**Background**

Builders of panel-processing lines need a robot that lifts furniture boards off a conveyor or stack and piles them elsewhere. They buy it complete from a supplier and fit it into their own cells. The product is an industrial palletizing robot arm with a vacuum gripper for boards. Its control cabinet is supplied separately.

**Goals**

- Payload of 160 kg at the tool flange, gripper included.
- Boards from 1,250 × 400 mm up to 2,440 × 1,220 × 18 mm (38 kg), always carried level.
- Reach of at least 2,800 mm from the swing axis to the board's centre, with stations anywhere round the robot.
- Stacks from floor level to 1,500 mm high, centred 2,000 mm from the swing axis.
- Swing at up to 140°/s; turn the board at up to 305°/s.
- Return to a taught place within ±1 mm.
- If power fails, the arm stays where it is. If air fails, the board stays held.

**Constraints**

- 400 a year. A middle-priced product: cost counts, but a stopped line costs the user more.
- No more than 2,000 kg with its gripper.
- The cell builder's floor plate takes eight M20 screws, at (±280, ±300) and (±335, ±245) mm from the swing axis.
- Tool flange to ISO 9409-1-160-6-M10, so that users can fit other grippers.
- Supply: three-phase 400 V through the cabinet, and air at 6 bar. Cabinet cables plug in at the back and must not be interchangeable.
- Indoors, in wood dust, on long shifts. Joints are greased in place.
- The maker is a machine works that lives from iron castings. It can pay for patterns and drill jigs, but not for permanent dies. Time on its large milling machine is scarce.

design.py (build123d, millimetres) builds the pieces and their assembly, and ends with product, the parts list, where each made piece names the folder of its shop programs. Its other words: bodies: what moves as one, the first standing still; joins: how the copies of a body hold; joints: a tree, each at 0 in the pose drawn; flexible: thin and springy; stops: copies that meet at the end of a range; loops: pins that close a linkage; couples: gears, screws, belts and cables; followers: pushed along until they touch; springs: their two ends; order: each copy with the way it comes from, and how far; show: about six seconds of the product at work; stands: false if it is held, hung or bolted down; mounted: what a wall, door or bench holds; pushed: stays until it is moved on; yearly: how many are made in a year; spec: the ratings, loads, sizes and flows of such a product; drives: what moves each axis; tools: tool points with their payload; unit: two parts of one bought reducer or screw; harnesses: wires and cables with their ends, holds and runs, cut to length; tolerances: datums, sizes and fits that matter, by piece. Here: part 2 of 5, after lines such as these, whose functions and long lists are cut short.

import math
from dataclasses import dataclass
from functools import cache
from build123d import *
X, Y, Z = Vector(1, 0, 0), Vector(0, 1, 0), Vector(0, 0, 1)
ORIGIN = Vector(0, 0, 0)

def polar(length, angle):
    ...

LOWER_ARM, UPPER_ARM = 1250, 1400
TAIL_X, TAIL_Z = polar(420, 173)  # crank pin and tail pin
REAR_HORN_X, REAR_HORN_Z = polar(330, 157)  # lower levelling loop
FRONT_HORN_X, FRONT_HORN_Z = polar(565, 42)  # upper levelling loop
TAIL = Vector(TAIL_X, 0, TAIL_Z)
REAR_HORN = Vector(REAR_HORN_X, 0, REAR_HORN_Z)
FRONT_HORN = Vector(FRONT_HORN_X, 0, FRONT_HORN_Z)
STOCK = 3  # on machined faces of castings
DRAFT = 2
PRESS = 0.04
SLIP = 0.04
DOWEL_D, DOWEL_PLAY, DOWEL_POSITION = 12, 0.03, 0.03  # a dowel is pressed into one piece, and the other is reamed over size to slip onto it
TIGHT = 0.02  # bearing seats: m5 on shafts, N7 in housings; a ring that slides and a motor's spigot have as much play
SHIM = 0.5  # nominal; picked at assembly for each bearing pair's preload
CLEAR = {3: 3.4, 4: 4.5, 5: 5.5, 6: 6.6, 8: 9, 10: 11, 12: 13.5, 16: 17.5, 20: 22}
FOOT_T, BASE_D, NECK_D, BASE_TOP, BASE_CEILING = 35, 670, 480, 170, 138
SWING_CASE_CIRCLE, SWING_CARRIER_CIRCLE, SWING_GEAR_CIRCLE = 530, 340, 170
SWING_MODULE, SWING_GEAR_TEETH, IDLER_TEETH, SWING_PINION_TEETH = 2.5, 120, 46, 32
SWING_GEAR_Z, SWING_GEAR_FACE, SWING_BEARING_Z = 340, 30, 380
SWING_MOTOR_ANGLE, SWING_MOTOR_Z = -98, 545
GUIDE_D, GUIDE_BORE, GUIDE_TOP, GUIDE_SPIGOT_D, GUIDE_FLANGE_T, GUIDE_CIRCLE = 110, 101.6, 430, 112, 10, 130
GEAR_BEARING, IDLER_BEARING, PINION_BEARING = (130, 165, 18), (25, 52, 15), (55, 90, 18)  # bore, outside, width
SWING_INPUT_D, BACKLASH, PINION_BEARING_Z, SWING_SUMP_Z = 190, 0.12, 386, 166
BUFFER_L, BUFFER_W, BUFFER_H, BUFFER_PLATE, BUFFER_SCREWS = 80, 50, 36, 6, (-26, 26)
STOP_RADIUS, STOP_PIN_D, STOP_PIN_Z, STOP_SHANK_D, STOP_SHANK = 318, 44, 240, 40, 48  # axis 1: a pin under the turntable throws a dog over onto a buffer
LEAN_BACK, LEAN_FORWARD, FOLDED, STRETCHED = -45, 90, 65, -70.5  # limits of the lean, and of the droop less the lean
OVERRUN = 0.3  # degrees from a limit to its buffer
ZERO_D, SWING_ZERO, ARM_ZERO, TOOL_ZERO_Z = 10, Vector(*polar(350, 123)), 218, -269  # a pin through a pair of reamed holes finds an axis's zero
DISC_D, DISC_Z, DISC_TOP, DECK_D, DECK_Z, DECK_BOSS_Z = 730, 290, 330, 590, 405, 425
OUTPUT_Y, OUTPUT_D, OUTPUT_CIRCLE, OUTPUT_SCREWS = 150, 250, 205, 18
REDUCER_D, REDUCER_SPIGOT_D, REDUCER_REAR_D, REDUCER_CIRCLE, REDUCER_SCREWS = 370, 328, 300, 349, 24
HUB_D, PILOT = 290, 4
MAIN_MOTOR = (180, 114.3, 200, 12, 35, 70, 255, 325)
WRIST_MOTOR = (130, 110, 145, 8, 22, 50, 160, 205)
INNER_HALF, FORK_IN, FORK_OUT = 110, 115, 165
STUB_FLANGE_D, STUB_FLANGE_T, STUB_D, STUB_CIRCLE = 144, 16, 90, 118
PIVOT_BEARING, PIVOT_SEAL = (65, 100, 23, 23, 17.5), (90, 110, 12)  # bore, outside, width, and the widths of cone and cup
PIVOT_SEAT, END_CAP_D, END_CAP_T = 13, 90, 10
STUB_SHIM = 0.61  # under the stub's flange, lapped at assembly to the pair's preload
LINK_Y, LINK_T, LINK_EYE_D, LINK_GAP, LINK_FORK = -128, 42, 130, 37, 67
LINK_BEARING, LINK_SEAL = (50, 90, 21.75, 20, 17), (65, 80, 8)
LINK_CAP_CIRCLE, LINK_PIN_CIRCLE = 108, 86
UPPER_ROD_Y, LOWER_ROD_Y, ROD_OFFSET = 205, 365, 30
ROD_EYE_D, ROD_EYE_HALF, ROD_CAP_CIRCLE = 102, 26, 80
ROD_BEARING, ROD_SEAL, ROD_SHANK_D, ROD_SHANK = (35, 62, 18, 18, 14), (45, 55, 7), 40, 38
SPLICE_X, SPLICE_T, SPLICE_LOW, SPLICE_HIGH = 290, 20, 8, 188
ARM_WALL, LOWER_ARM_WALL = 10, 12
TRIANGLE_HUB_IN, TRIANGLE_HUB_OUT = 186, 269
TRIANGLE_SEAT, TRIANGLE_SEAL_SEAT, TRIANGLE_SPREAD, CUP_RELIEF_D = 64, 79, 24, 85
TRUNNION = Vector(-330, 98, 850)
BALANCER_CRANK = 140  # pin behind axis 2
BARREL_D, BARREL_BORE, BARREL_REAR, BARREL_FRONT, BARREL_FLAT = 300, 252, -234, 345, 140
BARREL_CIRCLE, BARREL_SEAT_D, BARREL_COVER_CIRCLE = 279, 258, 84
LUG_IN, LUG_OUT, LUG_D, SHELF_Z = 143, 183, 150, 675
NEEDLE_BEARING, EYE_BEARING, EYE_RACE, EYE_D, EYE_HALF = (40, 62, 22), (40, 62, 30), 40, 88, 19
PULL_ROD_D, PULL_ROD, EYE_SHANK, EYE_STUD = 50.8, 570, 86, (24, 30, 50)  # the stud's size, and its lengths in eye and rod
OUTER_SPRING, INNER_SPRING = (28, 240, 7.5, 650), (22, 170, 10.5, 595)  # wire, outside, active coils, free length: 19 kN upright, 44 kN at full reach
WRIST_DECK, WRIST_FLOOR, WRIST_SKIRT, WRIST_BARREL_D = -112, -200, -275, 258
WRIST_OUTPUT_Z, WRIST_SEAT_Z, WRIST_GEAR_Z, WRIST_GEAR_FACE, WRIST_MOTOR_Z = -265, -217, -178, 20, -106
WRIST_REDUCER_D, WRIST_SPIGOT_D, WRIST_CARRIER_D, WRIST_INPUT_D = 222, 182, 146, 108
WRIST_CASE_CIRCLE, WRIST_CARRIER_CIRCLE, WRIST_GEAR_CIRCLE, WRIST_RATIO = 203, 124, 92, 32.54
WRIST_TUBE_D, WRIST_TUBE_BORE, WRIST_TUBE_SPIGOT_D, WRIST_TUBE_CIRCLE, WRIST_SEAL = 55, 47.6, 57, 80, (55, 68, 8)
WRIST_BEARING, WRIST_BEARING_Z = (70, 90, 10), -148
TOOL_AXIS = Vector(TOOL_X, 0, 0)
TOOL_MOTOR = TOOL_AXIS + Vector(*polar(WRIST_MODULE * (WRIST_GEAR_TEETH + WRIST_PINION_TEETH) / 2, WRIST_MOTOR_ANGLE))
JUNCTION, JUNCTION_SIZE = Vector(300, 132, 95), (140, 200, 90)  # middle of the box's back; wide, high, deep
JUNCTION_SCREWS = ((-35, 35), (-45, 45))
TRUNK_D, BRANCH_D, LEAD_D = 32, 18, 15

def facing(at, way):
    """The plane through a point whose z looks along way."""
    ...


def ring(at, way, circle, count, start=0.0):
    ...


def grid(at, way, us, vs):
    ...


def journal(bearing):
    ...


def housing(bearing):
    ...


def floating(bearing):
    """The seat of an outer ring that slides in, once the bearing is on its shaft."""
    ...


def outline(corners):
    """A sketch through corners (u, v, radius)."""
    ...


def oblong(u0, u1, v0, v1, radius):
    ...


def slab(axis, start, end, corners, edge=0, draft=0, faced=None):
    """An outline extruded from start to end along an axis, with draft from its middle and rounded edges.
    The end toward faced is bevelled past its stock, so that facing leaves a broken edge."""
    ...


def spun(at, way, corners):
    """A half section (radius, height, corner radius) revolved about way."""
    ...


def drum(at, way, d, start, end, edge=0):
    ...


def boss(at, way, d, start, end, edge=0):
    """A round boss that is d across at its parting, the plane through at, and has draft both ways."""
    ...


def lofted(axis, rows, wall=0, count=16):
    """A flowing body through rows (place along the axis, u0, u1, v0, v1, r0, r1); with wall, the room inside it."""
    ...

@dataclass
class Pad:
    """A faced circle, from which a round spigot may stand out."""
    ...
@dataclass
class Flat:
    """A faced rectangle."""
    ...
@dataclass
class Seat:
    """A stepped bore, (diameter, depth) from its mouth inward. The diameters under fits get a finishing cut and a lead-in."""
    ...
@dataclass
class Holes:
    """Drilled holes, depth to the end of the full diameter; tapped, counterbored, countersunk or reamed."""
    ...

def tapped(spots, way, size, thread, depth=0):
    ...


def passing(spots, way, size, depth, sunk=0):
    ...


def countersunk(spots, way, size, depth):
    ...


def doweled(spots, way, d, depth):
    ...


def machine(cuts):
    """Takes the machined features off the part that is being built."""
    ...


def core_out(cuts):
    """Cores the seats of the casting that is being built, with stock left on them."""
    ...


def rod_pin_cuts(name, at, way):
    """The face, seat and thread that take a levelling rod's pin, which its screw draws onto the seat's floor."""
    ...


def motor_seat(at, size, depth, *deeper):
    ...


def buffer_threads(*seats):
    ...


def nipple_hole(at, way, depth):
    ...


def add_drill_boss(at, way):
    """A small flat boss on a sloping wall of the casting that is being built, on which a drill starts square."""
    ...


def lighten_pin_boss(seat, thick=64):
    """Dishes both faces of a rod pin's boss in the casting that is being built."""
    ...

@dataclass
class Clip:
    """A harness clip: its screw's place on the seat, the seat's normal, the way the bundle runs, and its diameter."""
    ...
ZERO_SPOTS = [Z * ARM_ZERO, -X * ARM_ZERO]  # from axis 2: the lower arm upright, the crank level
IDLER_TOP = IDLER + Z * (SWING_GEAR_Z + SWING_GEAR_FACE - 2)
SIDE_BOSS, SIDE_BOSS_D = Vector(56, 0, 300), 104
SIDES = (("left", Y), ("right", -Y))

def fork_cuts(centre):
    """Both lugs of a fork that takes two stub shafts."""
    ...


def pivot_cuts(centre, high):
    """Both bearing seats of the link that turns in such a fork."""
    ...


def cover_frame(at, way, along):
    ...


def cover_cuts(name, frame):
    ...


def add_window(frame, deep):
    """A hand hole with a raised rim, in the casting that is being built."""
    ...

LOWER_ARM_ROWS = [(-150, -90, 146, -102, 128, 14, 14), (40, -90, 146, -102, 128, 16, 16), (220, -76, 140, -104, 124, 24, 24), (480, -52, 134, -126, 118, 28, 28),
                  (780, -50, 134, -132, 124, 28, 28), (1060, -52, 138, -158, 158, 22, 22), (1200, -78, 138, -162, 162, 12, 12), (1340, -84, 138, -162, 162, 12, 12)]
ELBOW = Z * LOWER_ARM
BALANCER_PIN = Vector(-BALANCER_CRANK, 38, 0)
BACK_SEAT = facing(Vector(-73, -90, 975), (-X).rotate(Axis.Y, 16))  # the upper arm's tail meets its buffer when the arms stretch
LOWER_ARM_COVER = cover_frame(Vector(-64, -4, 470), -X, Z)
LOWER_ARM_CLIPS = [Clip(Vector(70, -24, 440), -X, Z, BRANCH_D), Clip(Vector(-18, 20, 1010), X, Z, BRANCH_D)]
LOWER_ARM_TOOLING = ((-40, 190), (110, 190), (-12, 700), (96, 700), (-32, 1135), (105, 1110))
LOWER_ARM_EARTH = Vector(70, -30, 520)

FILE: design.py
LOWER_ARM_CUTS = {
    "hub face": Pad(Y * (OUTPUT_Y + PILOT), Y, HUB_D + 8),
    "hub pilot": Seat(Y * (OUTPUT_Y + PILOT), Y, [(OUTPUT_D, PILOT)], (OUTPUT_D,)),
    "output screws": tapped(ring(Y * OUTPUT_Y, Y, OUTPUT_CIRCLE, OUTPUT_SCREWS, 10), Y, 12, 23, 25.7),
    **fork_cuts(ELBOW),
    "balancer pin face": Pad(BALANCER_PIN, -Y, 76),
    "balancer pin bore": Seat(BALANCER_PIN, -Y, [(NEEDLE_BEARING[0], 116)], (NEEDLE_BEARING[0],)),
    "balancer pin screws": tapped(ring(BALANCER_PIN, -Y, 56, 3), -Y, 6, 13),
    **cover_cuts("cover", LOWER_ARM_COVER),
    "earth thread": tapped([LOWER_ARM_EARTH], -X, 6, 13),
    "buffer": buffer_threads(BACK_SEAT),
    "zero hole": doweled([ZERO_SPOTS[0] - Y * 105], -Y, ZERO_D, 18),
    "clip thread, foot": tapped([LOWER_ARM_CLIPS[0].at], -X, 6, 11),
    "clip thread, head": tapped([LOWER_ARM_CLIPS[1].at], X, 6, 11),
    "tooling holes, left": tapped([Vector(x, 162, z) for x, z in LOWER_ARM_TOOLING], Y, 8, 76),
    "tooling holes, right": tapped([Vector(x, -162, z) for x, z in LOWER_ARM_TOOLING], -Y, 8, 78),
}


@cache
def cast_lower_arm():
    side_view = [(-120, 40, 0), (-84, -40, 30), (-30, -142, 60), (150, -142, 140), (150, 1110, 200), (70, LOWER_ARM + 82, 84), (-92, LOWER_ARM + 82, 84), (-92, 1000, 0)]
    with BuildPart() as arm:
        add(lofted("z", LOWER_ARM_ROWS, count=22))
        add(slab("y", -300, 300, side_view), mode=Mode.INTERSECT)
        add(drum(SIDE_BOSS, -Y, SIDE_BOSS_D, 96, 240, 8))
        add(lofted("z", [(130, -84, 143, -103, 126, 22, 22), *LOWER_ARM_ROWS[2:6]], LOWER_ARM_WALL), mode=Mode.SUBTRACT)
        add(drum(SIDE_BOSS, -Y, 130, 80, 102, 6))  # thickens the wall under the boss
        add(drum(SIDE_BOSS, -Y, 72, 60, 224, 12), mode=Mode.SUBTRACT)
        add(slab("x", -200, 200, oblong(-FORK_IN, FORK_IN, 1080, 1500, 50)), mode=Mode.SUBTRACT)
        add(slab("x", 20, 200, [(-FORK_IN + 1, 1200, 0), (-108, 880, 60), (108, 880, 60), (FORK_IN - 1, 1200, 0)]), mode=Mode.SUBTRACT)
        add(slab("z", 1000, 1200, oblong(-32, 60, -90, 90, 16)), mode=Mode.SUBTRACT)
        add(slab("x", -200, 200, oblong(-58, 22, -300, 105, 38)), mode=Mode.SUBTRACT)  # cable slot
        add(slab("y", -86, 106, [(-68, 160, 0), (-72, -30, 30), (-20, -122, 45), (128, -122, 120), (126, 160, 0)], edge=14), mode=Mode.SUBTRACT)
        add(slab("y", TRUNNION.Y - 29, 140, [(-200, 60, 0), (-87, 60, 20), (-87, -70, 40), (-55, -200, 0), (-200, -200, 0)]), mode=Mode.SUBTRACT)  # way of the balancer's rod
        add(drum(ORIGIN, Y, HUB_D + 4, TRUNNION.Y + 28, OUTPUT_Y + PILOT + STOCK))
        lug = [(-60, -46, 0), (-BALANCER_CRANK - 44, -46, 42), (-BALANCER_CRANK - 44, 30, 42), (-60, 150, 0)]
        add(slab("y", BALANCER_PIN.Y + 2, TRUNNION.Y - 22, lug, edge=6))
        add(slab("y", TRUNNION.Y + 22, OUTPUT_Y - 1, lug, edge=5))
        add(drum(BALANCER_PIN, Y, 72, -STOCK, 10))
        for _, way in SIDES:
            add(drum(ELBOW, way, STUB_FLANGE_D + 6, FORK_IN + 10, FORK_OUT + STOCK))
        add_window(LOWER_ARM_COVER, 26)
        add(BACK_SEAT.location * slab("z", -40, 0, oblong(-BUFFER_L / 2 - 1, BUFFER_L / 2 + 1, -BUFFER_W / 2 - 6, BUFFER_W / 2 + 6, 6)) & slab("x", -100, -42, oblong(-200, 0, 900, 1050, 0)))  # pad on the back
        add(drum(LOWER_ARM_CLIPS[0].middle, X, 44, 0, 58))
        add(drum(LOWER_ARM_EARTH, X, 24, 0, 58))
        add(drum(LOWER_ARM_CLIPS[1].middle, -X, 44, 0, 27))
        core_out(LOWER_ARM_CUTS)
    return arm.part


def make_lower_arm():
    with BuildPart() as arm:
        add(cast_lower_arm())
        machine(LOWER_ARM_CUTS)
    return arm.part


# ================================================================ Crank, counterweight and rear link

LINK_PIN = TAIL + Y * LINK_Y
WEIGHT_FACE, WEIGHT_WALL = Vector(-680, -200, -135), 54
CRANK_SEAT = facing(SIDE_BOSS.rotate(Axis.Y, -FOLDED - OVERRUN) + Vector(22, -141, -SIDE_BOSS_D / 2 - BUFFER_H), Z)


def link_fork_cuts():
    """Both cheeks of a fork that takes the rear link; the pin's flange lies on the right one."""
    cuts = {}
    for side, way in SIDES:
        mouth = LINK_PIN + way * LINK_FORK
        cuts[f"{side} fork face"] = Pad(mouth, way, 114)
        cuts[f"{side} fork bore"] = Seat(mouth, way, [(LINK_SEAL[0], LINK_FORK - LINK_GAP + 5)], (LINK_SEAL[0],))
    cuts["link pin screws"] = tapped(ring(LINK_PIN - Y * LINK_FORK, -Y, LINK_PIN_CIRCLE, 4, 45), -Y, 6, 13)
    return cuts


CRANK_CUTS = {
    "hub face": Pad(-Y * (OUTPUT_Y + PILOT), -Y, REDUCER_SPIGOT_D + 16, 14),
    "hub pilot": Seat(-Y * (OUTPUT_Y + PILOT), -Y, [(OUTPUT_D, PILOT)], (OUTPUT_D,)),
    "output screws": tapped(ring(-Y * OUTPUT_Y, -Y, OUTPUT_CIRCLE, OUTPUT_SCREWS, 10), -Y, 12, 23),
    **link_fork_cuts(),
    "weight face": Flat(WEIGHT_FACE, -Y, 170, 150),
    "weight screws": passing(grid(WEIGHT_FACE + Y * 36, Y, (-42, 42), (-32, 32)), Y, 20, 36, sunk=4),
    "weight dowels": doweled(grid(WEIGHT_FACE, -Y, (0,), (-32, 32)), -Y, DOWEL_D, 18),
    "buffer": buffer_threads(CRANK_SEAT),
    "zero hole": doweled([ZERO_SPOTS[1] - Y * 164], -Y, ZERO_D, 20),
    "tooling holes": tapped([Vector(*spot) for spot in ((-205, -165, -70), (-195, -168, 50), (-520, -198, -40), (-570, -198, -90))], -Y, 8, 60),
}
# x, y0, y1, z0, z1, corner radii
CRANK_ROWS = [(-430, -192, -140, -50, 108, 10, 10), (-330, -190, -132, -84, 112, 12, 12), (-240, -165, -118, -104, 118, 12, 12), (-150, -160, -110, -122, 128, 12, 12), (-10, -152, -110, -142, 142, 12, 12)]


@cache
def cast_crank():
    reach = [(-340, 30, 0), (-340, -84, 0), (-450, -110, 80), (-590, -235, 30), (-752, -205, 30), (-752, -66, 30), (-520, 20, 80)]
    with BuildPart() as crank:
        add(drum(ORIGIN, -Y, HUB_D + 4, 107, OUTPUT_Y + PILOT + STOCK, 3))
        add(lofted("x", CRANK_ROWS, count=12))
        add(slab("y", LINK_Y - LINK_FORK + 2, LINK_Y + LINK_FORK - 2, [(TAIL_X - 64, TAIL_Z + 64, 62), (TAIL_X - 64, -30, 50), (-330, -76, 40), (-250, -70, 30), (-250, -2, 30), (TAIL_X + 18, TAIL_Z + 64, 54)], edge=10))
        add(drum(LINK_PIN, Y, 108, -LINK_FORK - STOCK, LINK_FORK + STOCK))
        add(slab("y", WEIGHT_FACE.Y + 3, WEIGHT_FACE.Y + 34, reach, edge=8))
        add(slab("y", WEIGHT_FACE.Y + 10, -110, [(-340, -50, 0), (-340, -80, 0), (-452, -106, 80), (-590, -230, 10), (-608, -206, 10), (-462, -76, 100)], edge=8))  # rib
        add(slab("y", WEIGHT_FACE.Y - STOCK, WEIGHT_FACE.Y + 10, oblong(WEIGHT_FACE.X - 62, WEIGHT_FACE.X + 62, WEIGHT_FACE.Z - 52, WEIGHT_FACE.Z + 52, 16)))
        add(slab("y", LINK_Y - LINK_GAP, LINK_Y + LINK_GAP, [(-560, -75, 0), (-392, -75, 0), (-392, -36, 0), (TAIL_X + 76, -22, 45), (TAIL_X + 80, 45, 50), (-230, 160, 0), (-560, 160, 0)]), mode=Mode.SUBTRACT)
        add(drum(Vector(-296, 0, -28), Y, 52, -160, -40, 14), mode=Mode.SUBTRACT)
        add(CRANK_SEAT.location * slab("y", -BUFFER_W / 2 - 1, BUFFER_W / 2 + 1, oblong(-BUFFER_L / 2 - 1, BUFFER_L / 2 + 1, -60, 6, 4)))
        add(CRANK_SEAT.location * slab("y", -60, 60, [(-BUFFER_L / 2 - 8, 0, 10), (BUFFER_L / 2 + 8, 0, 10), (BUFFER_L / 2 + 50, 60, 0), (-BUFFER_L / 2 - 50, 60, 0)]), mode=Mode.SUBTRACT)
        core_out(CRANK_CUTS)
    return crank.part


def make_crank():
    with BuildPart() as crank:
        add(cast_crank())
        machine(CRANK_CUTS)
    return crank.part


# z, x0, x1, y0, y1, corner radii
WEIGHT_ROWS = [(-245, -790, -606, -325, -176, 30, 24), (-180, -826, -590, -372, -168, 36, 24), (-60, -832, -578, -396, -168, 44, 26),
               (120, -828, -574, -388, -170, 44, 26), (300, -778, -574, -352, -200, 36, 26), (415, -742, -584, -316, -228, 26, 24)]
COUNTERWEIGHT_CUTS = {
    "seat": Flat(WEIGHT_FACE, Y, 150, 130),
    "screws": tapped(grid(WEIGHT_FACE, Y, (-42, 42), (-32, 32)), Y, 20, 44),
    "dowels": doweled(CRANK_CUTS["weight dowels"].spots, Y, DOWEL_D + DOWEL_PLAY, 18),
}


@cache
def cast_counterweight():
    with BuildPart() as weight:
        add(lofted("z", WEIGHT_ROWS))
        ends = weight.faces().sort_by(Axis.Z)
        fillet(ends[0].edges() + ends[-1].edges(), 18)
        add(lofted("z", [(-195, -826, -588, -378, -212, 64, 64), (-30, -832, -578, -396, -200, 66, 66), (120, -828, -574, -388, -170, 66, 66), (372, -770, -568, -348, -202, 64, 64)], WEIGHT_WALL, 8),
            mode=Mode.SUBTRACT)  # cored
        for z in (70, 220):
            add(drum(Vector(-690, -275, z), Y, 44, 0, 120), mode=Mode.SUBTRACT)  # core prints
        add(slab("y", WEIGHT_FACE.Y - 2, -100, [(-900, -300, 0), (-500, -300, 0), (-500, 36, 0), (-900, 36, 0)]), mode=Mode.SUBTRACT)  # rebate for the crank
        add(slab("y", WEIGHT_FACE.Y - 20, WEIGHT_FACE.Y + STOCK, oblong(WEIGHT_FACE.X - 64, WEIGHT_FACE.X + 64, WEIGHT_FACE.Z - 54, WEIGHT_FACE.Z + 54, 16)))
    return weight.part


def make_counterweight():
    with BuildPart() as weight:
        add(cast_counterweight())
        machine(COUNTERWEIGHT_CUTS)
    return weight.part


REAR_LINK_CUTS = {"tooling holes": tapped([Vector(x, LINK_T / 2, z) for x, z in ((-75, 120), (-195, 380), (-195, 850), (-75, 1140))], Y, 8, LINK_T + 3)}
for end, centre, away in (("lower", ORIGIN, X.rotate(Axis.Y, 135)), ("upper", ELBOW, X.rotate(Axis.Y, -135))):
    REAR_LINK_CUTS |= {
        f"{end} eye face": Pad(centre + Y * 26, Y, LINK_EYE_D + 8),
        f"{end} eye seat": Seat(centre + Y * 26, Y, [(housing(LINK_BEARING), 46), (LINK_SEAL[1], 55)], (housing(LINK_BEARING), LINK_SEAL[1])),
        f"{end} nipple": nipple_hole(centre + away * LINK_EYE_D / 2, away, 22),  # between the cups
        f"{end} cap screws": tapped(ring(centre + Y * 26, Y, LINK_CAP_CIRCLE, 4, 45), Y, 6, 13)}


@cache
def cast_rear_link():
    """Origin on the crank pin, z toward the tail pin."""
    bow = [(48, 32, 0), (-104, 310, 330), (-104, 970, 330), (42, LOWER_ARM - 34, 0), (-38, LOWER_ARM + 44, 0), (-286, 1015, 260), (-286, 235, 260), (-38, -40, 0)]
    with BuildPart() as link:
        add(slab("y", -LINK_T / 2, LINK_T / 2, bow, edge=10, draft=DRAFT))
        for centre in (ORIGIN, ELBOW):
            add(boss(centre, Y, LINK_EYE_D, -34, 26 + STOCK))
            add(drum(centre, Y, LINK_SEAL[0] + 6, -40, 0), mode=Mode.SUBTRACT)
        add(spun(Vector(-212, 0, 1005), Y, [(0, -30, 0), (25, -30, 0), (20, 0, 0), (25, 30, 0), (0, 30, 0)]), mode=Mode.SUBTRACT)  # lifting hole
        core_out(REAR_LINK_CUTS)
    return link.part


def make_rear_link():
    with BuildPart() as link:
        add(cast_rear_link())
        machine(REAR_LINK_CUTS)
    return link.part


# ================================================================ Upper arm: origin on the elbow, x toward the wrist

# x, y0, y1, z0, z1, corner radii
CASING_ROWS = [(-490, -193, -63, -12, 116, 12, 12), (-410, -193, -63, -10, 120, 14, 14), (-290, -188, -46, 16, 160, 20, 20), (-140, -162, 30, 12, 200, 26, 26),
               (0, -126, 98, -2, 204, 30, 30), (130, -106, 104, -6, 204, 28, 28), (SPLICE_X + STOCK, -90, 90, -6, 202, 18, 18)]
FOREARM_ROWS = [(SPLICE_X + 6, -86, 86, 22, 174, 28, 28), (520, -84, 84, 20, 162, 28, 28), (800, -80, 80, -2, 134, 28, 28),
                (1100, -80, 80, -38, 96, 28, 28), (1290, -98, 98, -64, 76, 22, 22), (1480, -107, 107, -76, 76, 12, 12)]
SPLICE = Vector(SPLICE_X, 0, (SPLICE_LOW + SPLICE_HIGH) / 2)
SPLICE_SPOTS = [Vector(SPLICE_X, y, z) for z in (SPLICE_LOW, SPLICE_HIGH) for y in range(-64, 65, 32)]
SPLICE_DOWELS = grid(SPLICE, X, (-74, 74), (0,))
WRIST_PIVOT = X * UPPER_ARM
CASING_CLIP = Clip(Vector(170, 20, 150), -Z, X, BRANCH_D)
CASING_BOSS = Vector(-215, -8, 125)  # under the tooling hole on the sloping tail
CASING_TOOLING = ((90, 150, 105, -114), (220, 150, 100, -100), (220, 90, 100, -100), (CASING_BOSS.X, CASING_BOSS.Z, CASING_BOSS.Y, -182))  # x, z, left and right y
ARM_CASING_CUTS = {
    **pivot_cuts(ORIGIN, STOCK + 1),
    **link_fork_cuts(),
    "splice": Flat(SPLICE, X, 236, 254),
    "splice screws": tapped(SPLICE_SPOTS, X, 12, 24),
    "splice dowels": doweled(SPLICE_DOWELS, X, DOWEL_D, 18),
    "clip thread": tapped([CASING_CLIP.at], -Z, 6, 11),
    "tooling holes, left": tapped([Vector(x, y, z) for x, z, y, _ in CASING_TOOLING], Y, 8, 40),
    "tooling holes, right": tapped([Vector(x, y, z) for x, z, _, y in CASING_TOOLING], -Y, 8, 50),
}


@cache
def cast_arm_casing():
    with BuildPart() as casing:
        add(lofted("x", CASING_ROWS, count=20))
        add(slab("y", -300, 300, [(TAIL_X - 62, TAIL_Z - 68, 64), (-200, -100, 0), (400, -100, 0), (400, 300, 0), (-200, 300, 0), (TAIL_X - 62, TAIL_Z + 40, 60)]), mode=Mode.INTERSECT)
        add(slab("y", 2 - INNER_HALF, INNER_HALF - 2, [(-70, 90, 20), (-92, -82, 80), (50, -82, 80), (190, 10, 20), (150, 90, 20)], edge=10))
        add(slab("y", -109, -82, [(92, 2, 10), (262, 8, 10), (262, 52, 10), (92, 62, 10)], edge=8))  # rib on the right side
        add(drum(ORIGIN, Y, 150, -INNER_HALF - STOCK, INNER_HALF + STOCK))
        add(slab("y", -260, -INNER_HALF - STOCK, [(-230, -10, 0), (-62, 98, 90), (200, 98, 0), (200, -100, 0), (-230, -100, 0)]), mode=Mode.SUBTRACT)  # way of the right lug
        add(drum(LINK_PIN, Y, 108, -LINK_FORK - STOCK, LINK_FORK + STOCK))
        add(lofted("x", [(-260, -184, -36, 17, 168, 22, 22), (-140, -118, 24, 12, 200, 26, 26), (0, -108, 94, 76, 204, 30, 30), (130, -104, 102, 20, 204, 28, 28), (252, -92, 92, -2, 202, 26, 26)], ARM_WALL + 2, 12)
            - slab("y", -260, ARM_WALL - INNER_HALF, [(-256, -10, 0), (-66, 111, 100), (90, 111, 88), (90, -100, 0), (-256, -100, 0)]), mode=Mode.SUBTRACT)
        add(slab("y", -46, 46, [(-130, -120, 0), (-95, 60, 30), (-30, 130, 20), (215, 130, 20), (215, -120, 0)], edge=14), mode=Mode.SUBTRACT)  # cable way
        add(slab("x", 200, 320, oblong(-58, 58, 38, 158, 20)), mode=Mode.SUBTRACT)
        add(slab("y", LINK_Y - LINK_GAP, LINK_Y + LINK_GAP, [(-560, -60, 0), (-250, -60, 0), (TAIL_X + 80, 80, 60), (TAIL_X + 80, 200, 0), (-560, 200, 0)]), mode=Mode.SUBTRACT)
        add(drum(CASING_CLIP.middle, Z, 44, 0, 47))
        add_drill_boss(CASING_BOSS, Y)
        core_out(ARM_CASING_CUTS)
    return casing.part


def make_arm_casing():
    with BuildPart() as casing:
        add(cast_arm_casing())
        machine(ARM_CASING_CUTS)
    return casing.part


FOREARM_COVERS = [cover_frame(Vector(620, 0, 3), -Z, X), cover_frame(Vector(880, 0, -24), -Z, X)]

FOREARM_CLIPS = [Clip(Vector(600, 12, 122), -Z, X, BRANCH_D), Clip(Vector(920, 12, 72), -Z, X, BRANCH_D)]
FOREARM_TOOLING = ((380, 95), (450, 90), (1010, 42), (1220, 14), (1270, 8))
FOREARM_EARTH = Vector(672, 22, 118)
FOREARM_CUTS = {
    **pivot_cuts(WRIST_PIVOT, STOCK + 1),
    "splice": Flat(SPLICE, -X, 236, 254),
    "splice screws": passing(SPLICE_SPOTS, -X, 12, SPLICE_T),
    "splice dowels": doweled(SPLICE_DOWELS, -X, DOWEL_D + DOWEL_PLAY, 18),
    **cover_cuts("rear cover", FOREARM_COVERS[0]),
    **cover_cuts("front cover", FOREARM_COVERS[1]),
    "clip threads": tapped([clip.at for clip in FOREARM_CLIPS], -Z, 6, 11),
    "earth thread": tapped([FOREARM_EARTH], -Z, 6, 13),
    "tooling holes, left": tapped([Vector(x, 100, z) for x, z in FOREARM_TOOLING], Y, 8, 38),
    "tooling holes, right": tapped([Vector(x, -100, z) for x, z in FOREARM_TOOLING], -Y, 8, 38),
}


@cache
def cast_forearm():
    with BuildPart() as arm:
        add(lofted("x", FOREARM_ROWS, count=18))
        add(slab("y", -200, 200, [(200, -110, 0), (UPPER_ARM + 72, -78, 72), (UPPER_ARM + 72, 66, 72), (200, 260, 0)]), mode=Mode.INTERSECT)
        add(slab("x", SPLICE_X - STOCK, SPLICE_X + SPLICE_T, oblong(-90, 90, -6, 202, 18)))
        add(drum(WRIST_PIVOT, Y, 136, -INNER_HALF - STOCK, INNER_HALF + STOCK))
        add(slab("y", -70, 70, [(1185, -40, 0), (1215, -100, 14), (1265, -100, 14), (1330, -50, 0)], edge=8))  # lug under the nose
        add(lofted("x", [(SPLICE_X + 26, -86, 86, 22, 173, 28, 28), *FOREARM_ROWS[1:5]], ARM_WALL), mode=Mode.SUBTRACT)
        add(slab("x", 250, 340, oblong(-58, 58, 38, 158, 20)), mode=Mode.SUBTRACT)
        add(slab("x", 1270, 1330, oblong(-84, 84, -50, 62, 16), edge=10), mode=Mode.SUBTRACT)
        add(slab("y", -44, 44, [(1250, -42, 0), (1370, -48, 30), (1420, -140, 0), (1560, -140, 0), (1560, 140, 0), (1325, 140, 0), (1325, 58, 24), (1250, 58, 0)], edge=20), mode=Mode.SUBTRACT)  # cable way
        for frame in FOREARM_COVERS:
            add_window(frame, 30)
        for clip, high in zip(FOREARM_CLIPS, (29, 42)):
            add(drum(clip.middle, Z, 44, 0, high))
        add(drum(FOREARM_EARTH, Z, 24, 0, 26))
        core_out(FOREARM_CUTS)
    return arm.part


def make_forearm():
    with BuildPart() as arm:
        add(cast_forearm())
        machine(FOREARM_CUTS)
    return arm.part


# ================================================================ Triangle and levelling rods

TRIANGLE_Y = UPPER_ROD_Y + ROD_OFFSET + 30  # middle of its web
TRIANGLE_CUTS = {
    "hub face": Pad(Y * TRIANGLE_HUB_OUT, Y, 132),
    "hub seat": Seat(Y * TRIANGLE_HUB_OUT, Y, [(housing(LINK_BEARING), TRIANGLE_SEAT), (CUP_RELIEF_D, 70), (LINK_SEAL[1], TRIANGLE_SEAL_SEAT), (LINK_SEAL[0] + 6, 88)],
                     (housing(LINK_BEARING), LINK_SEAL[1])),
    "cap screws": tapped(ring(Y * TRIANGLE_HUB_OUT, Y, LINK_CAP_CIRCLE, 4, 45), Y, 6, 14),
    **rod_pin_cuts("front pin", FRONT_HORN + Y * (UPPER_ROD_Y + ROD_OFFSET), -Y),
    **rod_pin_cuts("rear pin", REAR_HORN + Y * (LOWER_ROD_Y - ROD_OFFSET), Y),
    "tooling holes": Holes([Vector(x, TRIANGLE_Y + 14, z) for x, z in ((-100, 120), (55, 115), (170, 235))], Y, CLEAR[6], 30),
}


@cache
def cast_triangle():
    web = [(-10, -76, 40), (72, 30, 100), (FRONT_HORN_X + 30, FRONT_HORN_Z - 24, 14), (FRONT_HORN_X - 6, FRONT_HORN_Z + 40, 14), (REAR_HORN_X - 6, REAR_HORN_Z + 40, 14), (REAR_HORN_X - 24, REAR_HORN_Z - 30, 14)]
    pocket = [(-190, 130, 14), (-70, 84, 40), (70, 92, 40), (300, 322, 14)]
    middle = Y * TRIANGLE_Y
    with BuildPart() as triangle:
        add(slab("y", TRIANGLE_Y - 27, TRIANGLE_Y + 27, web, edge=10, draft=DRAFT))
        for side in (1, -1):
            add(slab("y", TRIANGLE_Y + side * 40 - 28, TRIANGLE_Y + side * 40 + 28, pocket, edge=8, draft=2 * DRAFT), mode=Mode.SUBTRACT)
        add(boss(middle, Y, 164, TRIANGLE_HUB_IN - TRIANGLE_Y, 30, 6))
        add(boss(middle + Y * 40, Y, 138, TRIANGLE_HUB_OUT + STOCK - TRIANGLE_Y - 40, 10), mode=Mode.SUBTRACT)
        add(boss(middle + FRONT_HORN, Y, 104, -30 - STOCK, 42, 6))
        add(boss(middle + REAR_HORN, Y, 104, -32, LOWER_ROD_Y - ROD_OFFSET + STOCK - TRIANGLE_Y, 6))
        lighten_pin_boss(TRIANGLE_CUTS["front pin seat"])
        lighten_pin_boss(TRIANGLE_CUTS["rear pin seat"], 72)
        core_out(TRIANGLE_CUTS)
    return triangle.part


def make_triangle():
    with BuildPart() as triangle:
        add(cast_triangle())
        machine(TRIANGLE_CUTS)
    return triangle.part


def rod_cuts(length):
    """A rod lies along x. Its first eye is capped on the right, its second on the left."""
    cuts = {"tooling holes": passing([Vector(x, 22, 0) for x in (80, length - 80)], Y, 6, 44)}
    for end, centre, way in (("first", ORIGIN, -Y), ("second", X * length, Y)):
        mouth = centre + way * ROD_EYE_HALF
        cuts[f"{end} eye face"] = Pad(mouth, way, ROD_EYE_D + 8)
        cuts[f"{end} eye seat"] = Seat(mouth, way, [(housing(ROD_BEARING), 41), (ROD_SEAL[1], 49), (ROD_SEAL[0] + 4, 57)], (housing(ROD_BEARING), ROD_SEAL[1]))
        cuts[f"{end} cap screws"] = tapped(ring(mouth, way, ROD_CAP_CIRCLE, 4, 45), way, 6, 14)
    return cuts


LOWER_ROD_CUTS, UPPER_ROD_CUTS = rod_cuts(LOWER_ARM), rod_cuts(UPPER_ARM)


def cast_rod(length, half, cuts):
    edge = [(20, 22, 0), (130, 22, 200), (190, half, 200), (length - 190, half, 200), (length - 130, 22, 200), (length - 20, 22, 0)]
    with BuildPart() as rod:
        add(slab("y", -22, 22, edge + [(x, -z, r) for x, z, r in reversed(edge)], edge=8, draft=1))
        add(boss(ORIGIN, -Y, ROD_EYE_D, -ROD_EYE_HALF, ROD_EYE_HALF + STOCK, 3))
        add(boss(X * length, Y, ROD_EYE_D, -ROD_EYE_HALF, ROD_EYE_HALF + STOCK, 3))
        core_out(cuts)
    return rod.part


def cast_lower_rod():
    return cast_rod(LOWER_ARM, 24, LOWER_ROD_CUTS)


def cast_upper_rod():
    return cast_rod(UPPER_ARM, 29, UPPER_ROD_CUTS)


def make_lower_rod():
    with BuildPart() as rod:
        add(cast_lower_rod())
        machine(LOWER_ROD_CUTS)
    return rod.part


def make_upper_rod():
    with BuildPart() as rod:
        add(cast_upper_rod())
        machine(UPPER_ROD_CUTS)
    return rod.part


# ================================================================ Wrist housing: origin on the wrist pivot

WRIST_CLIP = Clip(Vector(165, -20, -60), Z, X, BRANCH_D)
WRIST_HOUSING_CUTS = {
    **fork_cuts(ORIGIN),
    **rod_pin_cuts("rod pin", FRONT_HORN + Y * (UPPER_ROD_Y - ROD_OFFSET), Y),
    "skirt": Pad(TOOL_AXIS + Z * WRIST_SKIRT, -Z, WRIST_BARREL_D + 8),
    "reducer seat": Seat(TOOL_AXIS + Z * WRIST_SKIRT, -Z, [(WRIST_REDUCER_D + 6, WRIST_SEAT_Z - WRIST_SKIRT), (WRIST_SPIGOT_D, 88), (168, 127),
                                                           (floating(WRIST_BEARING), 137), (82, 139), (WRIST_SEAL[1], 149), (WRIST_TUBE_D + 4, 174)], (WRIST_SPIGOT_D, floating(WRIST_BEARING), WRIST_SEAL[1])),
    "reducer screws": tapped(ring(TOOL_AXIS + Z * WRIST_SEAT_Z, -Z, WRIST_CASE_CIRCLE, 8), -Z, 10, 22),
    "motor face": Flat(TOOL_MOTOR + Z * WRIST_MOTOR_Z, Z, 150, 150),
    "motor seat": motor_seat(TOOL_MOTOR + Z * WRIST_MOTOR_Z, WRIST_MOTOR, 8, (82, 80)),
    "motor screws": tapped(ring(TOOL_MOTOR + Z * WRIST_MOTOR_Z, Z, WRIST_MOTOR[2], 4, 45), Z, 8, 20),
    "box face": Flat(JUNCTION - Z * 20, -Y, 130, 150),
    "box screws": passing(grid(JUNCTION - Z * 20 + Y * 35, Y, *JUNCTION_SCREWS), Y, 6, 35, sunk=7),
    "zero hole": doweled([TOOL_AXIS + Vector(WRIST_BARREL_D / 2, 0, TOOL_ZERO_Z)], X, 6, 18),
    "clip thread": tapped([WRIST_CLIP.at], Z, 6, 14),
    "grease ports": tapped([TOOL_AXIS + Vector(*polar(66, turn), WRIST_DECK) for turn in (20, 150)], Z, 10, 16, 40),
    "tooling holes": tapped([Vector(x, y, WRIST_DECK) for x, y in ((146, 100), (146, -92), (374, 90), (374, -100))], Z, 8, 16, 92),
    "accessory holes": tapped([Vector(x, 164, z) for x in (190, 240) for z in (-90, -45)], Y, 8, 16, 30),
}


@cache
def cast_wrist_housing():
    left_wall = [(-76, 50, 74), (-76, -52, 74), (140, WRIST_FLOOR + 3, 60), (402, WRIST_FLOOR + 3, 14), (402, 20, 80), (446, 150, 80), (452, FRONT_HORN_Z, 14),
                 (FRONT_HORN_X - 44, FRONT_HORN_Z + 20, 14), (300, 262, 200), (70, 88, 160)]
    right_wall = [(-76, 76, 74), (-76, -52, 74), (140, WRIST_FLOOR + 3, 60), (260, WRIST_FLOOR + 3, 0), (260, WRIST_DECK - 3, 0), (135, WRIST_DECK - 3, 50), (56, 76, 74)]
    front_wall = [(-104, -170, 0), (158, -170, 0), (158, 370, 0), (112, 370, 0), (96, 240, 100), (44, 140, 80), (36, 30, 80), (-40, -100, 40), (-104, -118, 0)]
    front_skin = [(384, -190, 0), (404, -190, 0), (404, 20, 80), (448, 150, 80), (454, 380, 0), (434, 380, 0), (428, 154, 80), (384, 24, 80)]
    with BuildPart() as wrist:
        add(slab("z", WRIST_FLOOR, WRIST_DECK, [(122, -158, 20), (180, -158, 40), (215, -186, 30), (365, -186, 30), (406, -120, 40), (406, 160, 16), (122, 160, 20)], edge=12))
        add(slab("y", 136, FORK_OUT - 2, left_wall, edge=8))
        add(slab("y", 2 - FORK_OUT, -FORK_IN - 2, right_wall, edge=8))
        add(slab("x", 370, 470, front_wall) & slab("y", -200, 200, front_skin))
        add(drum(TOOL_AXIS, Z, WRIST_BARREL_D, WRIST_SKIRT - STOCK, WRIST_FLOOR + 20))
        for _, way in SIDES:
            add(drum(ORIGIN, way, STUB_FLANGE_D + 4, FORK_IN, FORK_OUT + STOCK))
        add(drum(FRONT_HORN, Y, 116, 104, UPPER_ROD_Y - ROD_OFFSET + STOCK, 8))
        add(slab("z", WRIST_DECK - 10, WRIST_MOTOR_Z + STOCK, oblong(TOOL_MOTOR.X - 66, TOOL_MOTOR.X + 66, TOOL_MOTOR.Y - 66, TOOL_MOTOR.Y + 66, 10)))
        add(slab("y", JUNCTION.Y - STOCK, 145, oblong(JUNCTION.X - 50, JUNCTION.X + 50, JUNCTION.Z - 80, JUNCTION.Z + 40, 12)))
        for z in JUNCTION_SCREWS[1]:
            add(Pos(JUNCTION + Z * (z - 20)) * slab("y", 26, 35, oblong(-50, 50, -12, 12, 10)))  # raised strips under the box's screws
        add(drum(WRIST_CLIP.middle, -Z, 44, 0, 60))
        pillars = [drum(spot, -Z, 26, 0, 100) for spot in WRIST_HOUSING_CUTS["tooling holes"].spots]
        add(slab("z", -182, -138, oblong(140, 388, -142, 142, 30), edge=8) - pillars - drum(TOOL_AXIS, Z, 112, WRIST_BEARING_Z - STOCK, WRIST_DECK), mode=Mode.SUBTRACT)  # gear room
        lighten_pin_boss(WRIST_HOUSING_CUTS["rod pin seat"])
        core_out(WRIST_HOUSING_CUTS)
    return wrist.part


def make_wrist_housing():
    with BuildPart() as wrist:
        add(cast_wrist_housing())
        machine(WRIST_HOUSING_CUTS)
    return wrist.part


# ================================================================ Balancer: origin between the trunnions, x toward the lower arm

BARREL_CUTS = {
    "front": Pad(X * BARREL_FRONT, X, BARREL_D + 8),
    "head seat": Seat(X * BARREL_FRONT, X, [(BARREL_SEAT_D, 12)], (BARREL_SEAT_D,), cored=False),
    "head screws": tapped(ring(X * BARREL_FRONT, X, BARREL_CIRCLE, 12, 15), X, 8, 26),
    "cover screws": tapped(ring(X * BARREL_REAR, -X, BARREL_COVER_CIRCLE, 6), -X, 8, 24),
}
for side, way in SIDES:
    BARREL_CUTS |= {f"{side} journal end": Pad(way * (LUG_OUT - 4), way, 56), f"{side} journal": Pad(way * (LUG_OUT - 27), way, 84, 24, journal(NEEDLE_BEARING))}


@cache
def cast_barrel():
    outer, inner = BARREL_D / 2, BARREL_BORE / 2
    with BuildPart() as barrel:
        add(spun(ORIGIN, X, [(28, BARREL_REAR, 0), (outer, BARREL_REAR, 20), (outer, 20, 0), (outer - 5, 26, 4), (outer, 32, 0), (outer, BARREL_FRONT + STOCK, 0),
                             (inner, BARREL_FRONT + STOCK, 0), (inner, BARREL_FRONT - 40, 10), (outer - 13, BARREL_FRONT - 70, 10), (outer - 13, BARREL_REAR + 18, 10), (28, BARREL_REAR + 18, 0)]))
        for side in (1, -1):
            add(slab("z", -70, 70, [(-150, side * 145, 0), (-120, side * inner, 20), (120, side * inner, 20), (150, side * 145, 0)]) & drum(ORIGIN, X, BARREL_D - 16, -160, 160))
            add(slab("z", -100, 100, [(-140, side * 160, 0), (-105, side * BARREL_FLAT, 20), (105, side * BARREL_FLAT, 20), (140, side * 160, 0)]), mode=Mode.SUBTRACT)
            add(drum(ORIGIN, Y * side, NEEDLE_BEARING[0] + 8, BARREL_FLAT - 5, LUG_OUT - 4 + STOCK))
        add(slab("y", -14, 14, [(-10, outer - 12, 0), (62, outer - 12, 0), (44, outer + 18, 10), (8, outer + 18, 10)], edge=5))  # lifting boss
    return barrel.part


def make_barrel():
    with BuildPart() as barrel:
        add(cast_barrel())
        machine(BARREL_CUTS)
    return barrel.part


BALANCER_EYE_CUTS = {
    "eye face": Pad(Y * EYE_HALF, Y, EYE_D + 8),
    "eye seat": Seat(Y * EYE_HALF, Y, [(housing(EYE_BEARING), EYE_HALF + EYE_BEARING[2] / 2), (56, 2 * EYE_HALF + 6)], (housing(EYE_BEARING),)),
    "shank end": Pad(-X * EYE_SHANK, -X, 76),
    "stud": tapped([-X * EYE_SHANK], -X, EYE_STUD[0], EYE_STUD[1] + 5, EYE_STUD[1] + 11),
    "nipple": nipple_hole(Z.rotate(Axis.Y, -15) * EYE_D / 2, Z.rotate(Axis.Y, -15), 15),
}


@cache
def cast_balancer_eye():
    with BuildPart() as eye:
        add(drum(ORIGIN, Y, EYE_D, -EYE_HALF, EYE_HALF + STOCK, 2))
        add(slab("x", -EYE_SHANK - STOCK, -25, oblong(-18.5, 18.5, -24, 24, 8)))
        core_out(BALANCER_EYE_CUTS)
    return eye.part


def make_balancer_eye():
    with BuildPart() as eye:
        add(cast_balancer_eye())
        machine(BALANCER_EYE_CUTS)
    return eye.part


# ================================================================ Turned pieces, along z

EDGE_BREAK = 0.5


@dataclass
class Turned:
    """Steps (diameter, z at which it ends) outside and inside, from z = start upward; an inside diameter of 0 is solid.
    Leads are (z of an outer edge, depth) of the cones over which a lip seal goes on (DIN 3760); grooves are (diameter, floor's diameter, z, width)."""
    start: float
    outside: list
    inside: tuple = ()
    leads: tuple = ()
    grooves: tuple = ()

    def side(self, steps, sign):
        """(radius, z) along one side, with a chamfer on every edge that stands out."""
        def edge(d, z, inward):
            deep, long = next(((deep, 2 * deep) for at, deep in self.leads if at == z and sign > 0), (EDGE_BREAK, EDGE_BREAK))
            return [(d / 2 - sign * deep, z), (d / 2, z + inward * long)][::inward]

        points, low = [], self.start
        for k, (d, high) in enumerate(steps):
            before, after = (d > 0 and (not 0 <= n < len(steps) or sign * (d - steps[n][0]) > 2) for n in (k - 1, k + 1))
            blend = 1 if k and abs(d - steps[k - 1][0]) < 1 else 0
            points += edge(d, low, 1) if before else [(d / 2, low + blend)]
            points += edge(d, high, -1) if after else [(d / 2, high)]
            low = high
        return points

    def section(self):
        inside = self.side(self.inside or [(0, self.outside[-1][1])], -1)
        with BuildSketch() as half:
            add(outline([(r, z, 0) for r, z in self.side(self.outside, 1) + inside[::-1]]))
            for d, floor, z, wide in self.grooves:
                add(outline(oblong(*sorted((d / 2, floor / 2)), z, z + wide, 0)), mode=Mode.SUBTRACT)
        return Plane.XZ * half.sketch


def turned(profile, cuts=None):
    with BuildPart() as part:
        revolve(profile.section(), Axis.Z)
        machine(cuts or {})
    return part.part


# The flanks are hobbed to size and case-hardened; a gear shop would also hone them
@dataclass
class Teeth:
    """Involute spur teeth, 20 degrees, with a tooth on +x."""
    module: float
    count: int
    start: float
    end: float

    def gaps(self):
        pitch = self.module * self.count / 2
        base, root, past = pitch * math.cos(math.radians(20)), pitch - 1.25 * self.module, pitch + 1.2 * self.module

        def flank(radius):
            rolled = math.acos(min(base / radius, 1))
            half_tooth = (math.pi * self.module / 2 - BACKLASH) / (2 * pitch) + math.tan(math.radians(20)) - math.radians(20) - math.tan(rolled) + rolled
            return polar(radius, 180 / self.count - math.degrees(half_tooth))

        upper = [flank(root + (past - root) * k / 5) for k in range(6)]
        lower = [(x, -y) for x, y in upper]
        with BuildSketch() as gap:
            with BuildLine():
                Spline(*upper)
                Line(upper[-1], lower[-1])
                Spline(*lower)
                Line(lower[0], upper[0])
            make_face()
        with BuildSketch(Plane.XY.offset(self.start)) as gaps:
            with PolarLocations(0, self.count, 180 / self.count):
                add(gap.sketch)
        return gaps.sketch


def gear(profile, teeth, cuts=None, keyway=None):
    """keyway: width, distance of its floor from the axis, and length from the top (DIN 6885)."""
    with BuildPart() as part:
        revolve(profile.section(), Axis.Z)
        extrude(teeth.gaps(), teeth.end - teeth.start, dir=Z, mode=Mode.SUBTRACT)
        if keyway:
            wide, floor, long = keyway
            top = profile.outside[-1][1]
            add(slab("z", top - long, top, oblong(0, floor, -wide / 2, wide / 2, 0)), mode=Mode.SUBTRACT)
        machine(cuts or {})
    return part.part


def screwed_end(at, way, size, thread):
    return {"end thread": tapped([at], way, size, thread)}


# ---- Axis 1
GUIDE_TRACK = SWING_BEARING_Z + 14  # from here up the tube is hardened and ground for its seal
GUIDE_TUBE = Turned(BASE_CEILING - GUIDE_FLANGE_T, [(144, BASE_CEILING), (GUIDE_SPIGOT_D - SLIP, SWING_SUMP_Z), (GUIDE_D + 1.2, GUIDE_TRACK), (GUIDE_D, GUIDE_TOP)], [(GUIDE_BORE, GUIDE_TOP)],
                    leads=[(GUIDE_TOP, 2.65)])
GUIDE_TUBE_CUTS = {"screws": passing(ring(Z * GUIDE_TUBE.start, -Z, GUIDE_CIRCLE, 4, 45), -Z, 6, GUIDE_FLANGE_T)}
STOP_PIN = Turned(STOP_PIN_Z - DISC_Z, [(STOP_PIN_D, 0), (STOP_SHANK_D + 2 * PRESS, STOP_SHANK)], leads=[(STOP_PIN_Z - DISC_Z, 5)])
STOP_PIN_CUTS = screwed_end(Z * STOP_PIN.start, -Z, 12, 20)  # for a puller
SWING_GEAR_TOP = SWING_GEAR_Z + SWING_GEAR_FACE
SWING_GEAR = Turned(SWING_GEAR_Z, [(SWING_MODULE * (SWING_GEAR_TEETH + 2), SWING_GEAR_TOP), (140, SWING_BEARING_Z), (journal(GEAR_BEARING), SWING_BEARING_Z + 18)],
                    [(SWING_INPUT_D, SWING_GEAR_Z + PILOT), (GUIDE_D + 6, SWING_BEARING_Z + 18)])
SWING_GEAR_MESH = Teeth(SWING_MODULE, SWING_GEAR_TEETH, SWING_GEAR_Z, SWING_GEAR_TOP)
SWING_GEAR_CUTS = {"screws": passing(ring(Z * SWING_GEAR_TOP, Z, SWING_GEAR_CIRCLE, 6), Z, 8, SWING_GEAR_FACE, sunk=9),
                   "grease holes": passing(ring(Z * SWING_GEAR_TOP, Z, 244, 4, 45), Z, 8, SWING_GEAR_FACE)}
IDLER_GEAR = Turned(SWING_GEAR_Z - 1, [(SWING_MODULE * (IDLER_TEETH + 2), SWING_GEAR_TOP + 1)], [(housing(IDLER_BEARING), IDLER_TOP.Z), (46, SWING_GEAR_TOP + 1)])
IDLER_GEAR_MESH = Teeth(SWING_MODULE, IDLER_TEETH, SWING_GEAR_Z - 1, SWING_GEAR_TOP + 1)
IDLER_PIN = Turned(SWING_GEAR_Z - 10, [(32, IDLER_TOP.Z - 2 * IDLER_BEARING[2]), (IDLER_BEARING[0], IDLER_TOP.Z + 14)])
IDLER_PIN_CUTS = {"screw": countersunk([Z * IDLER_PIN.start], -Z, 10, 52)}
MAIN_KEYWAY, WRIST_KEYWAY = (10, 20.8, 50), (8, 14.3, 32)
PINION_CLIP_Z, SWING_SHAFT_END = PINION_BEARING_Z + PINION_BEARING[2], SWING_MOTOR_Z - MAIN_MOTOR[5]
SWING_PINION = Turned(SWING_GEAR_Z - 2, [(SWING_MODULE * (SWING_PINION_TEETH + 2), SWING_GEAR_TOP + 2), (63, PINION_BEARING_Z), (journal(PINION_BEARING), PINION_CLIP_Z + 7), (54, SWING_MOTOR_Z - 10)],
                      [(0, SWING_SHAFT_END), (MAIN_MOTOR[4], SWING_MOTOR_Z - 10)],
                      grooves=[(journal(PINION_BEARING), 52, PINION_CLIP_Z, 2.15), (MAIN_MOTOR[4], 44, SWING_SHAFT_END + 3, 8)])  # DIN 471, and the keyway's run-out
SWING_PINION_MESH = Teeth(SWING_MODULE, SWING_PINION_TEETH, SWING_GEAR_Z - 2, SWING_GEAR_TOP + 2)
SWING_PINION_CUTS = {"screw": passing([Z * SWING_PINION.start], -Z, 12, 138, sunk=13)}


def make_guide_tube():
    return turned(GUIDE_TUBE, GUIDE_TUBE_CUTS)


def make_stop_pin():
    return turned(STOP_PIN, STOP_PIN_CUTS)


def make_swing_gear():
    return gear(SWING_GEAR, SWING_GEAR_MESH, SWING_GEAR_CUTS)


def make_idler_gear():
    return gear(IDLER_GEAR, IDLER_GEAR_MESH)


def make_idler_pin():
    return turned(IDLER_PIN, IDLER_PIN_CUTS)


def make_swing_pinion():
    return gear(SWING_PINION, SWING_PINION_MESH, SWING_PINION_CUTS, MAIN_KEYWAY)


# ---- Elbow and wrist pivots: z runs outward from the middle of the arm
PIVOT_SHOULDER = INNER_HALF - PIVOT_SEAT
STUB_END, STUB_JOURNAL_D = FORK_OUT + STUB_SHIM + STUB_FLANGE_T, PIVOT_BEARING[0] - TIGHT  # the cone slides on, so a stub comes out and leaves bearing and seal in place
PIVOT_STUB = Turned(PIVOT_SHOULDER - 26, [(STUB_JOURNAL_D, PIVOT_SHOULDER), (STUB_D - SLIP, FORK_OUT + STUB_SHIM), (STUB_FLANGE_D, STUB_END)], leads=[(PIVOT_SHOULDER, 2.35)])
STUB_FLANGE_CUTS = {"screws": passing(ring(Z * STUB_END, Z, STUB_CIRCLE, 6), Z, 10, STUB_FLANGE_T, sunk=10),
                    "jacking threads": tapped(ring(Z * STUB_END, Z, STUB_CIRCLE, 2, 90), Z, 10, STUB_FLANGE_T + 3)}
PIVOT_STUB_CUTS = STUB_FLANGE_CUTS | {"nipple": nipple_hole(Z * STUB_END, Z, 20), "grease way": Holes([Z * PIVOT_STUB.start], -Z, 10, 94)}
CONE_STEP, CUP_STEP = LINK_BEARING[2] - LINK_BEARING[3], LINK_BEARING[2] - LINK_BEARING[4]
TRIANGLE_SHOULDER = TRIANGLE_HUB_OUT - TRIANGLE_SEAT - CUP_STEP
TRIANGLE_CUPS = [TRIANGLE_SHOULDER + LINK_BEARING[2] + spread for spread in (0, TRIANGLE_SPREAD)]  # back to back, as the two rods tilt the triangle
TRIANGLE_PAIR_END = TRIANGLE_CUPS[1] + LINK_BEARING[2]
TRIANGLE_SPACER = Turned(TRIANGLE_CUPS[0], [(housing(LINK_BEARING) - 2 * SLIP, TRIANGLE_CUPS[1])], [(80, TRIANGLE_CUPS[1])])
TRIANGLE_STUB = Turned(PIVOT_STUB.start, PIVOT_STUB.outside + [(LINK_SEAL[0], TRIANGLE_SHOULDER), (journal(LINK_BEARING), TRIANGLE_PAIR_END - SHIM)], leads=PIVOT_STUB.leads + [(TRIANGLE_SHOULDER, 2)])
STUB_NIPPLE = Vector(*polar(1, 30))
TRIANGLE_STUB_CUTS = STUB_FLANGE_CUTS | screwed_end(Z * (TRIANGLE_PAIR_END - SHIM), Z, 12, 24) | {
    "nipple": nipple_hole(STUB_NIPPLE * STUB_FLANGE_D / 2 + Z * (STUB_END - STUB_FLANGE_T / 2), STUB_NIPPLE, 52), "grease way": Holes([STUB_NIPPLE * 20 + Z * PIVOT_STUB.start], -Z, 10, 106)}
TRIANGLE_WASHER = Turned(TRIANGLE_PAIR_END, [(62, TRIANGLE_PAIR_END + 9)])
TRIANGLE_WASHER_CUTS = {"screw": countersunk([Z * (TRIANGLE_PAIR_END + 9)], Z, 12, 9)}
TRIANGLE_CAP = Turned(TRIANGLE_PAIR_END - CUP_STEP + 0.2, [(housing(LINK_BEARING) - 2 * SLIP, TRIANGLE_HUB_OUT), (126, TRIANGLE_HUB_OUT + 8), (88, TRIANGLE_HUB_OUT + 22)],
                      [(CUP_RELIEF_D, TRIANGLE_HUB_OUT + 1), (74, TRIANGLE_HUB_OUT + 14), (0, TRIANGLE_HUB_OUT + 22)])
TRIANGLE_CAP_CUTS = {"screws": countersunk(ring(Z * (TRIANGLE_HUB_OUT + 8), Z, LINK_CAP_CIRCLE, 4, 45), Z, 6, 8), "nipple": tapped([Z * (TRIANGLE_HUB_OUT + 22)], Z, 6, 11)}


def make_pivot_stub():
    return turned(PIVOT_STUB, PIVOT_STUB_CUTS)


def make_triangle_stub():
    return turned(TRIANGLE_STUB, TRIANGLE_STUB_CUTS)


def make_triangle_spacer():
    return turned(TRIANGLE_SPACER)


def make_triangle_washer():
    return turned(TRIANGLE_WASHER, TRIANGLE_WASHER_CUTS)


def make_triangle_cap():
    return turned(TRIANGLE_CAP, TRIANGLE_CAP_CUTS)


# ---- Rear link's pivots: z runs to the left from the middle of the link
LINK_SHOULDER, LINK_ABUTMENT_D = -20, 58
LINK_PAIR_END = LINK_SHOULDER + 2 * LINK_BEARING[2]
LINK_SHAFT = Turned(-LINK_FORK - 11, [(106, -LINK_FORK), (LINK_SEAL[0] - SLIP, LINK_SHOULDER), (LINK_ABUTMENT_D, LINK_SHOULDER + CONE_STEP),
                                      (journal(LINK_BEARING), LINK_PAIR_END - CONE_STEP - 1), (LINK_BEARING[0] - SLIP, 50)], leads=[(LINK_SHOULDER, 2)])
LINK_SHAFT_CUTS = {"screws": countersunk(ring(Z * LINK_SHAFT.start, -Z, LINK_PIN_CIRCLE, 4, 45), -Z, 6, 11)} | screwed_end(Z * 50, Z, 12, 26)
LINK_SLEEVE = Turned(LINK_PAIR_END - CONE_STEP, [(LINK_ABUTMENT_D, LINK_PAIR_END), (LINK_SEAL[0] - SLIP, LINK_FORK)], [(LINK_BEARING[0], 52), (0, LINK_FORK)], leads=[(LINK_PAIR_END, 2)])
LINK_SLEEVE_CUTS = {"screw": countersunk([Z * LINK_FORK], Z, 12, 15)}
LINK_CAP = Turned(LINK_PAIR_END + SHIM, [(housing(LINK_BEARING) - 2 * SLIP, 26), (126, 35)], [(LINK_SEAL[1], 33), (LINK_SEAL[0] + 6, 35)])
LINK_CAP_CUTS = {"screws": countersunk(ring(Z * 35, Z, LINK_CAP_CIRCLE, 4, 45), Z, 6, 9)}


def make_link_shaft():
    return turned(LINK_SHAFT, LINK_SHAFT_CUTS)


def make_link_sleeve():
    return turned(LINK_SLEEVE, LINK_SLEEVE_CUTS)


def make_link_cap():
    return turned(LINK_CAP, LINK_CAP_CUTS)


# ---- Rod ends: z runs from the face that carries the pin toward the cap
ROD_FACE, ROD_ABUTMENT_D, CAP_BORE = ROD_OFFSET + ROD_EYE_HALF, 41, 54
ROD_PAIR_END = ROD_FACE - 5
ROD_SHOULDER = ROD_PAIR_END - 2 * ROD_BEARING[2]
ROD_PIN = Turned(-ROD_SHANK, [(ROD_SHANK_D - SLIP / 2, 1), (ROD_SEAL[0], ROD_SHOULDER - 1.5), (ROD_ABUTMENT_D, ROD_SHOULDER), (journal(ROD_BEARING), ROD_PAIR_END - 0.5)], leads=[(1, 1.75)])
ROD_PIN_CUTS = {"screw": tapped([Z * (ROD_PAIR_END - 0.5)], Z, 16, 24, ROD_PAIR_END + ROD_SHANK + 1)}  # the M12 screw passes through a puller's thread
ROD_WASHER = Turned(ROD_PAIR_END, [(ROD_ABUTMENT_D, ROD_PAIR_END + 9)])
ROD_WASHER_CUTS = {"screw": countersunk([Z * (ROD_PAIR_END + 9)], Z, 12, 9)}
BEARING_CAP = Turned(SHIM - 5, [(housing(ROD_BEARING) - 2 * SLIP, 0), (98, 8), (62, 11)], [(CAP_BORE, 6), (0, 11)])
BEARING_CAP_CUTS = {"screws": countersunk(ring(Z * 8, Z, ROD_CAP_CIRCLE, 4, 45), Z, 6, 8), "nipple": nipple_hole(Z * 11, Z, 11)}


def make_rod_pin():
    return turned(ROD_PIN, ROD_PIN_CUTS)


def make_rod_washer():
    return turned(ROD_WASHER, ROD_WASHER_CUTS)


def make_bearing_cap():
    return turned(BEARING_CAP, BEARING_CAP_CUTS)


# ---- Balancer: z toward the lower arm
HEAD_INSIDE, SPRING_STEP, ROD_SOCKET = -10, 10, 4  # head and piston centre each spring on a step
OUTER_STEP_D, INNER_STEP_D = (outside - 2 * wire - 2 for wire, outside, *_ in (OUTER_SPRING, INNER_SPRING))
SLEEVE_D, SLEEVE_BORE, SLEEVE_FROM, SLEEVE_TO, BUSH_D, BUSH_L, WIPER = 90, 57.15, -270, 36, 60, 40, (PULL_ROD_D, 63.5, 6.35)
BUSHES = (SLEEVE_FROM, SLEEVE_TO - 8 - BUSH_L)  # the room between them holds the grease
BARREL_HEAD = Turned(-32, [(INNER_STEP_D, HEAD_INSIDE - SPRING_STEP), (OUTER_STEP_D, HEAD_INSIDE), (BARREL_SEAT_D - 2 * SLIP, 0), (BARREL_D, 20)], [(SLEEVE_D, 20)])
BARREL_HEAD_CUTS = {"screws": passing(ring(Z * 20, Z, BARREL_CIRCLE, 12, 15), Z, 8, 20, sunk=8), "vents": passing(ring(Z * 20, Z, 111, 4, 45), Z, 6, 20 - BARREL_HEAD.start)}
GUIDE_SLEEVE = Turned(SLEEVE_FROM, [(74, BARREL_HEAD.start), (SLEEVE_D + 2 * PRESS, 20), (100, SLEEVE_TO)],
                      [(BUSH_D, BUSHES[0] + BUSH_L), (SLEEVE_BORE, BUSHES[1]), (BUSH_D, SLEEVE_TO - WIPER[2]), (WIPER[1], SLEEVE_TO)])
GUIDE_SLEEVE_CUTS = {"nipple": nipple_hole(Vector(0, 39, SLEEVE_TO), Z, 56), "grease way": Holes([Vector(0, SLEEVE_D / 2 + PRESS, -18)], Y, 5, 19)}  # the head's bore shuts the cross hole
GUIDE_BUSH = Turned(0, [(BUSH_D + 2 * PRESS, BUSH_L)], [(PULL_ROD_D + 0.15, BUSH_L)])
THRUST_PAD = Turned(-3.5, [(CAP_BORE - 0.2, 6)])  # in each trunnion's cap, 0.5 off the journal's end
THRUST_PAD_CUTS = {"grease way": Holes([Z * 6], Z, 8, 11)}
EYE_RING = Turned(EYE_BEARING[2] / 2, [(EYE_BEARING[1] + 2 * PRESS - TIGHT, 20.5)], [(CAP_BORE, 20.5)])  # between the eye's bearing and the fork
PISTON = Turned(-22, [(OUTER_SPRING[1] + 2, 0), (OUTER_STEP_D, SPRING_STEP), (INNER_STEP_D, SPRING_STEP + 12)], [(0, -ROD_SOCKET), (PULL_ROD_D + 0.1, SPRING_STEP + 12)])
PISTON_CUTS = {"screw": passing([Z * PISTON.start], -Z, 20, 18)}
BARREL_COVER = Turned(0, [(108, 8), (44, 13)])
BARREL_COVER_CUTS = {"screws": countersunk(ring(Z * 8, Z, BARREL_COVER_CIRCLE, 6), Z, 8, 8)}
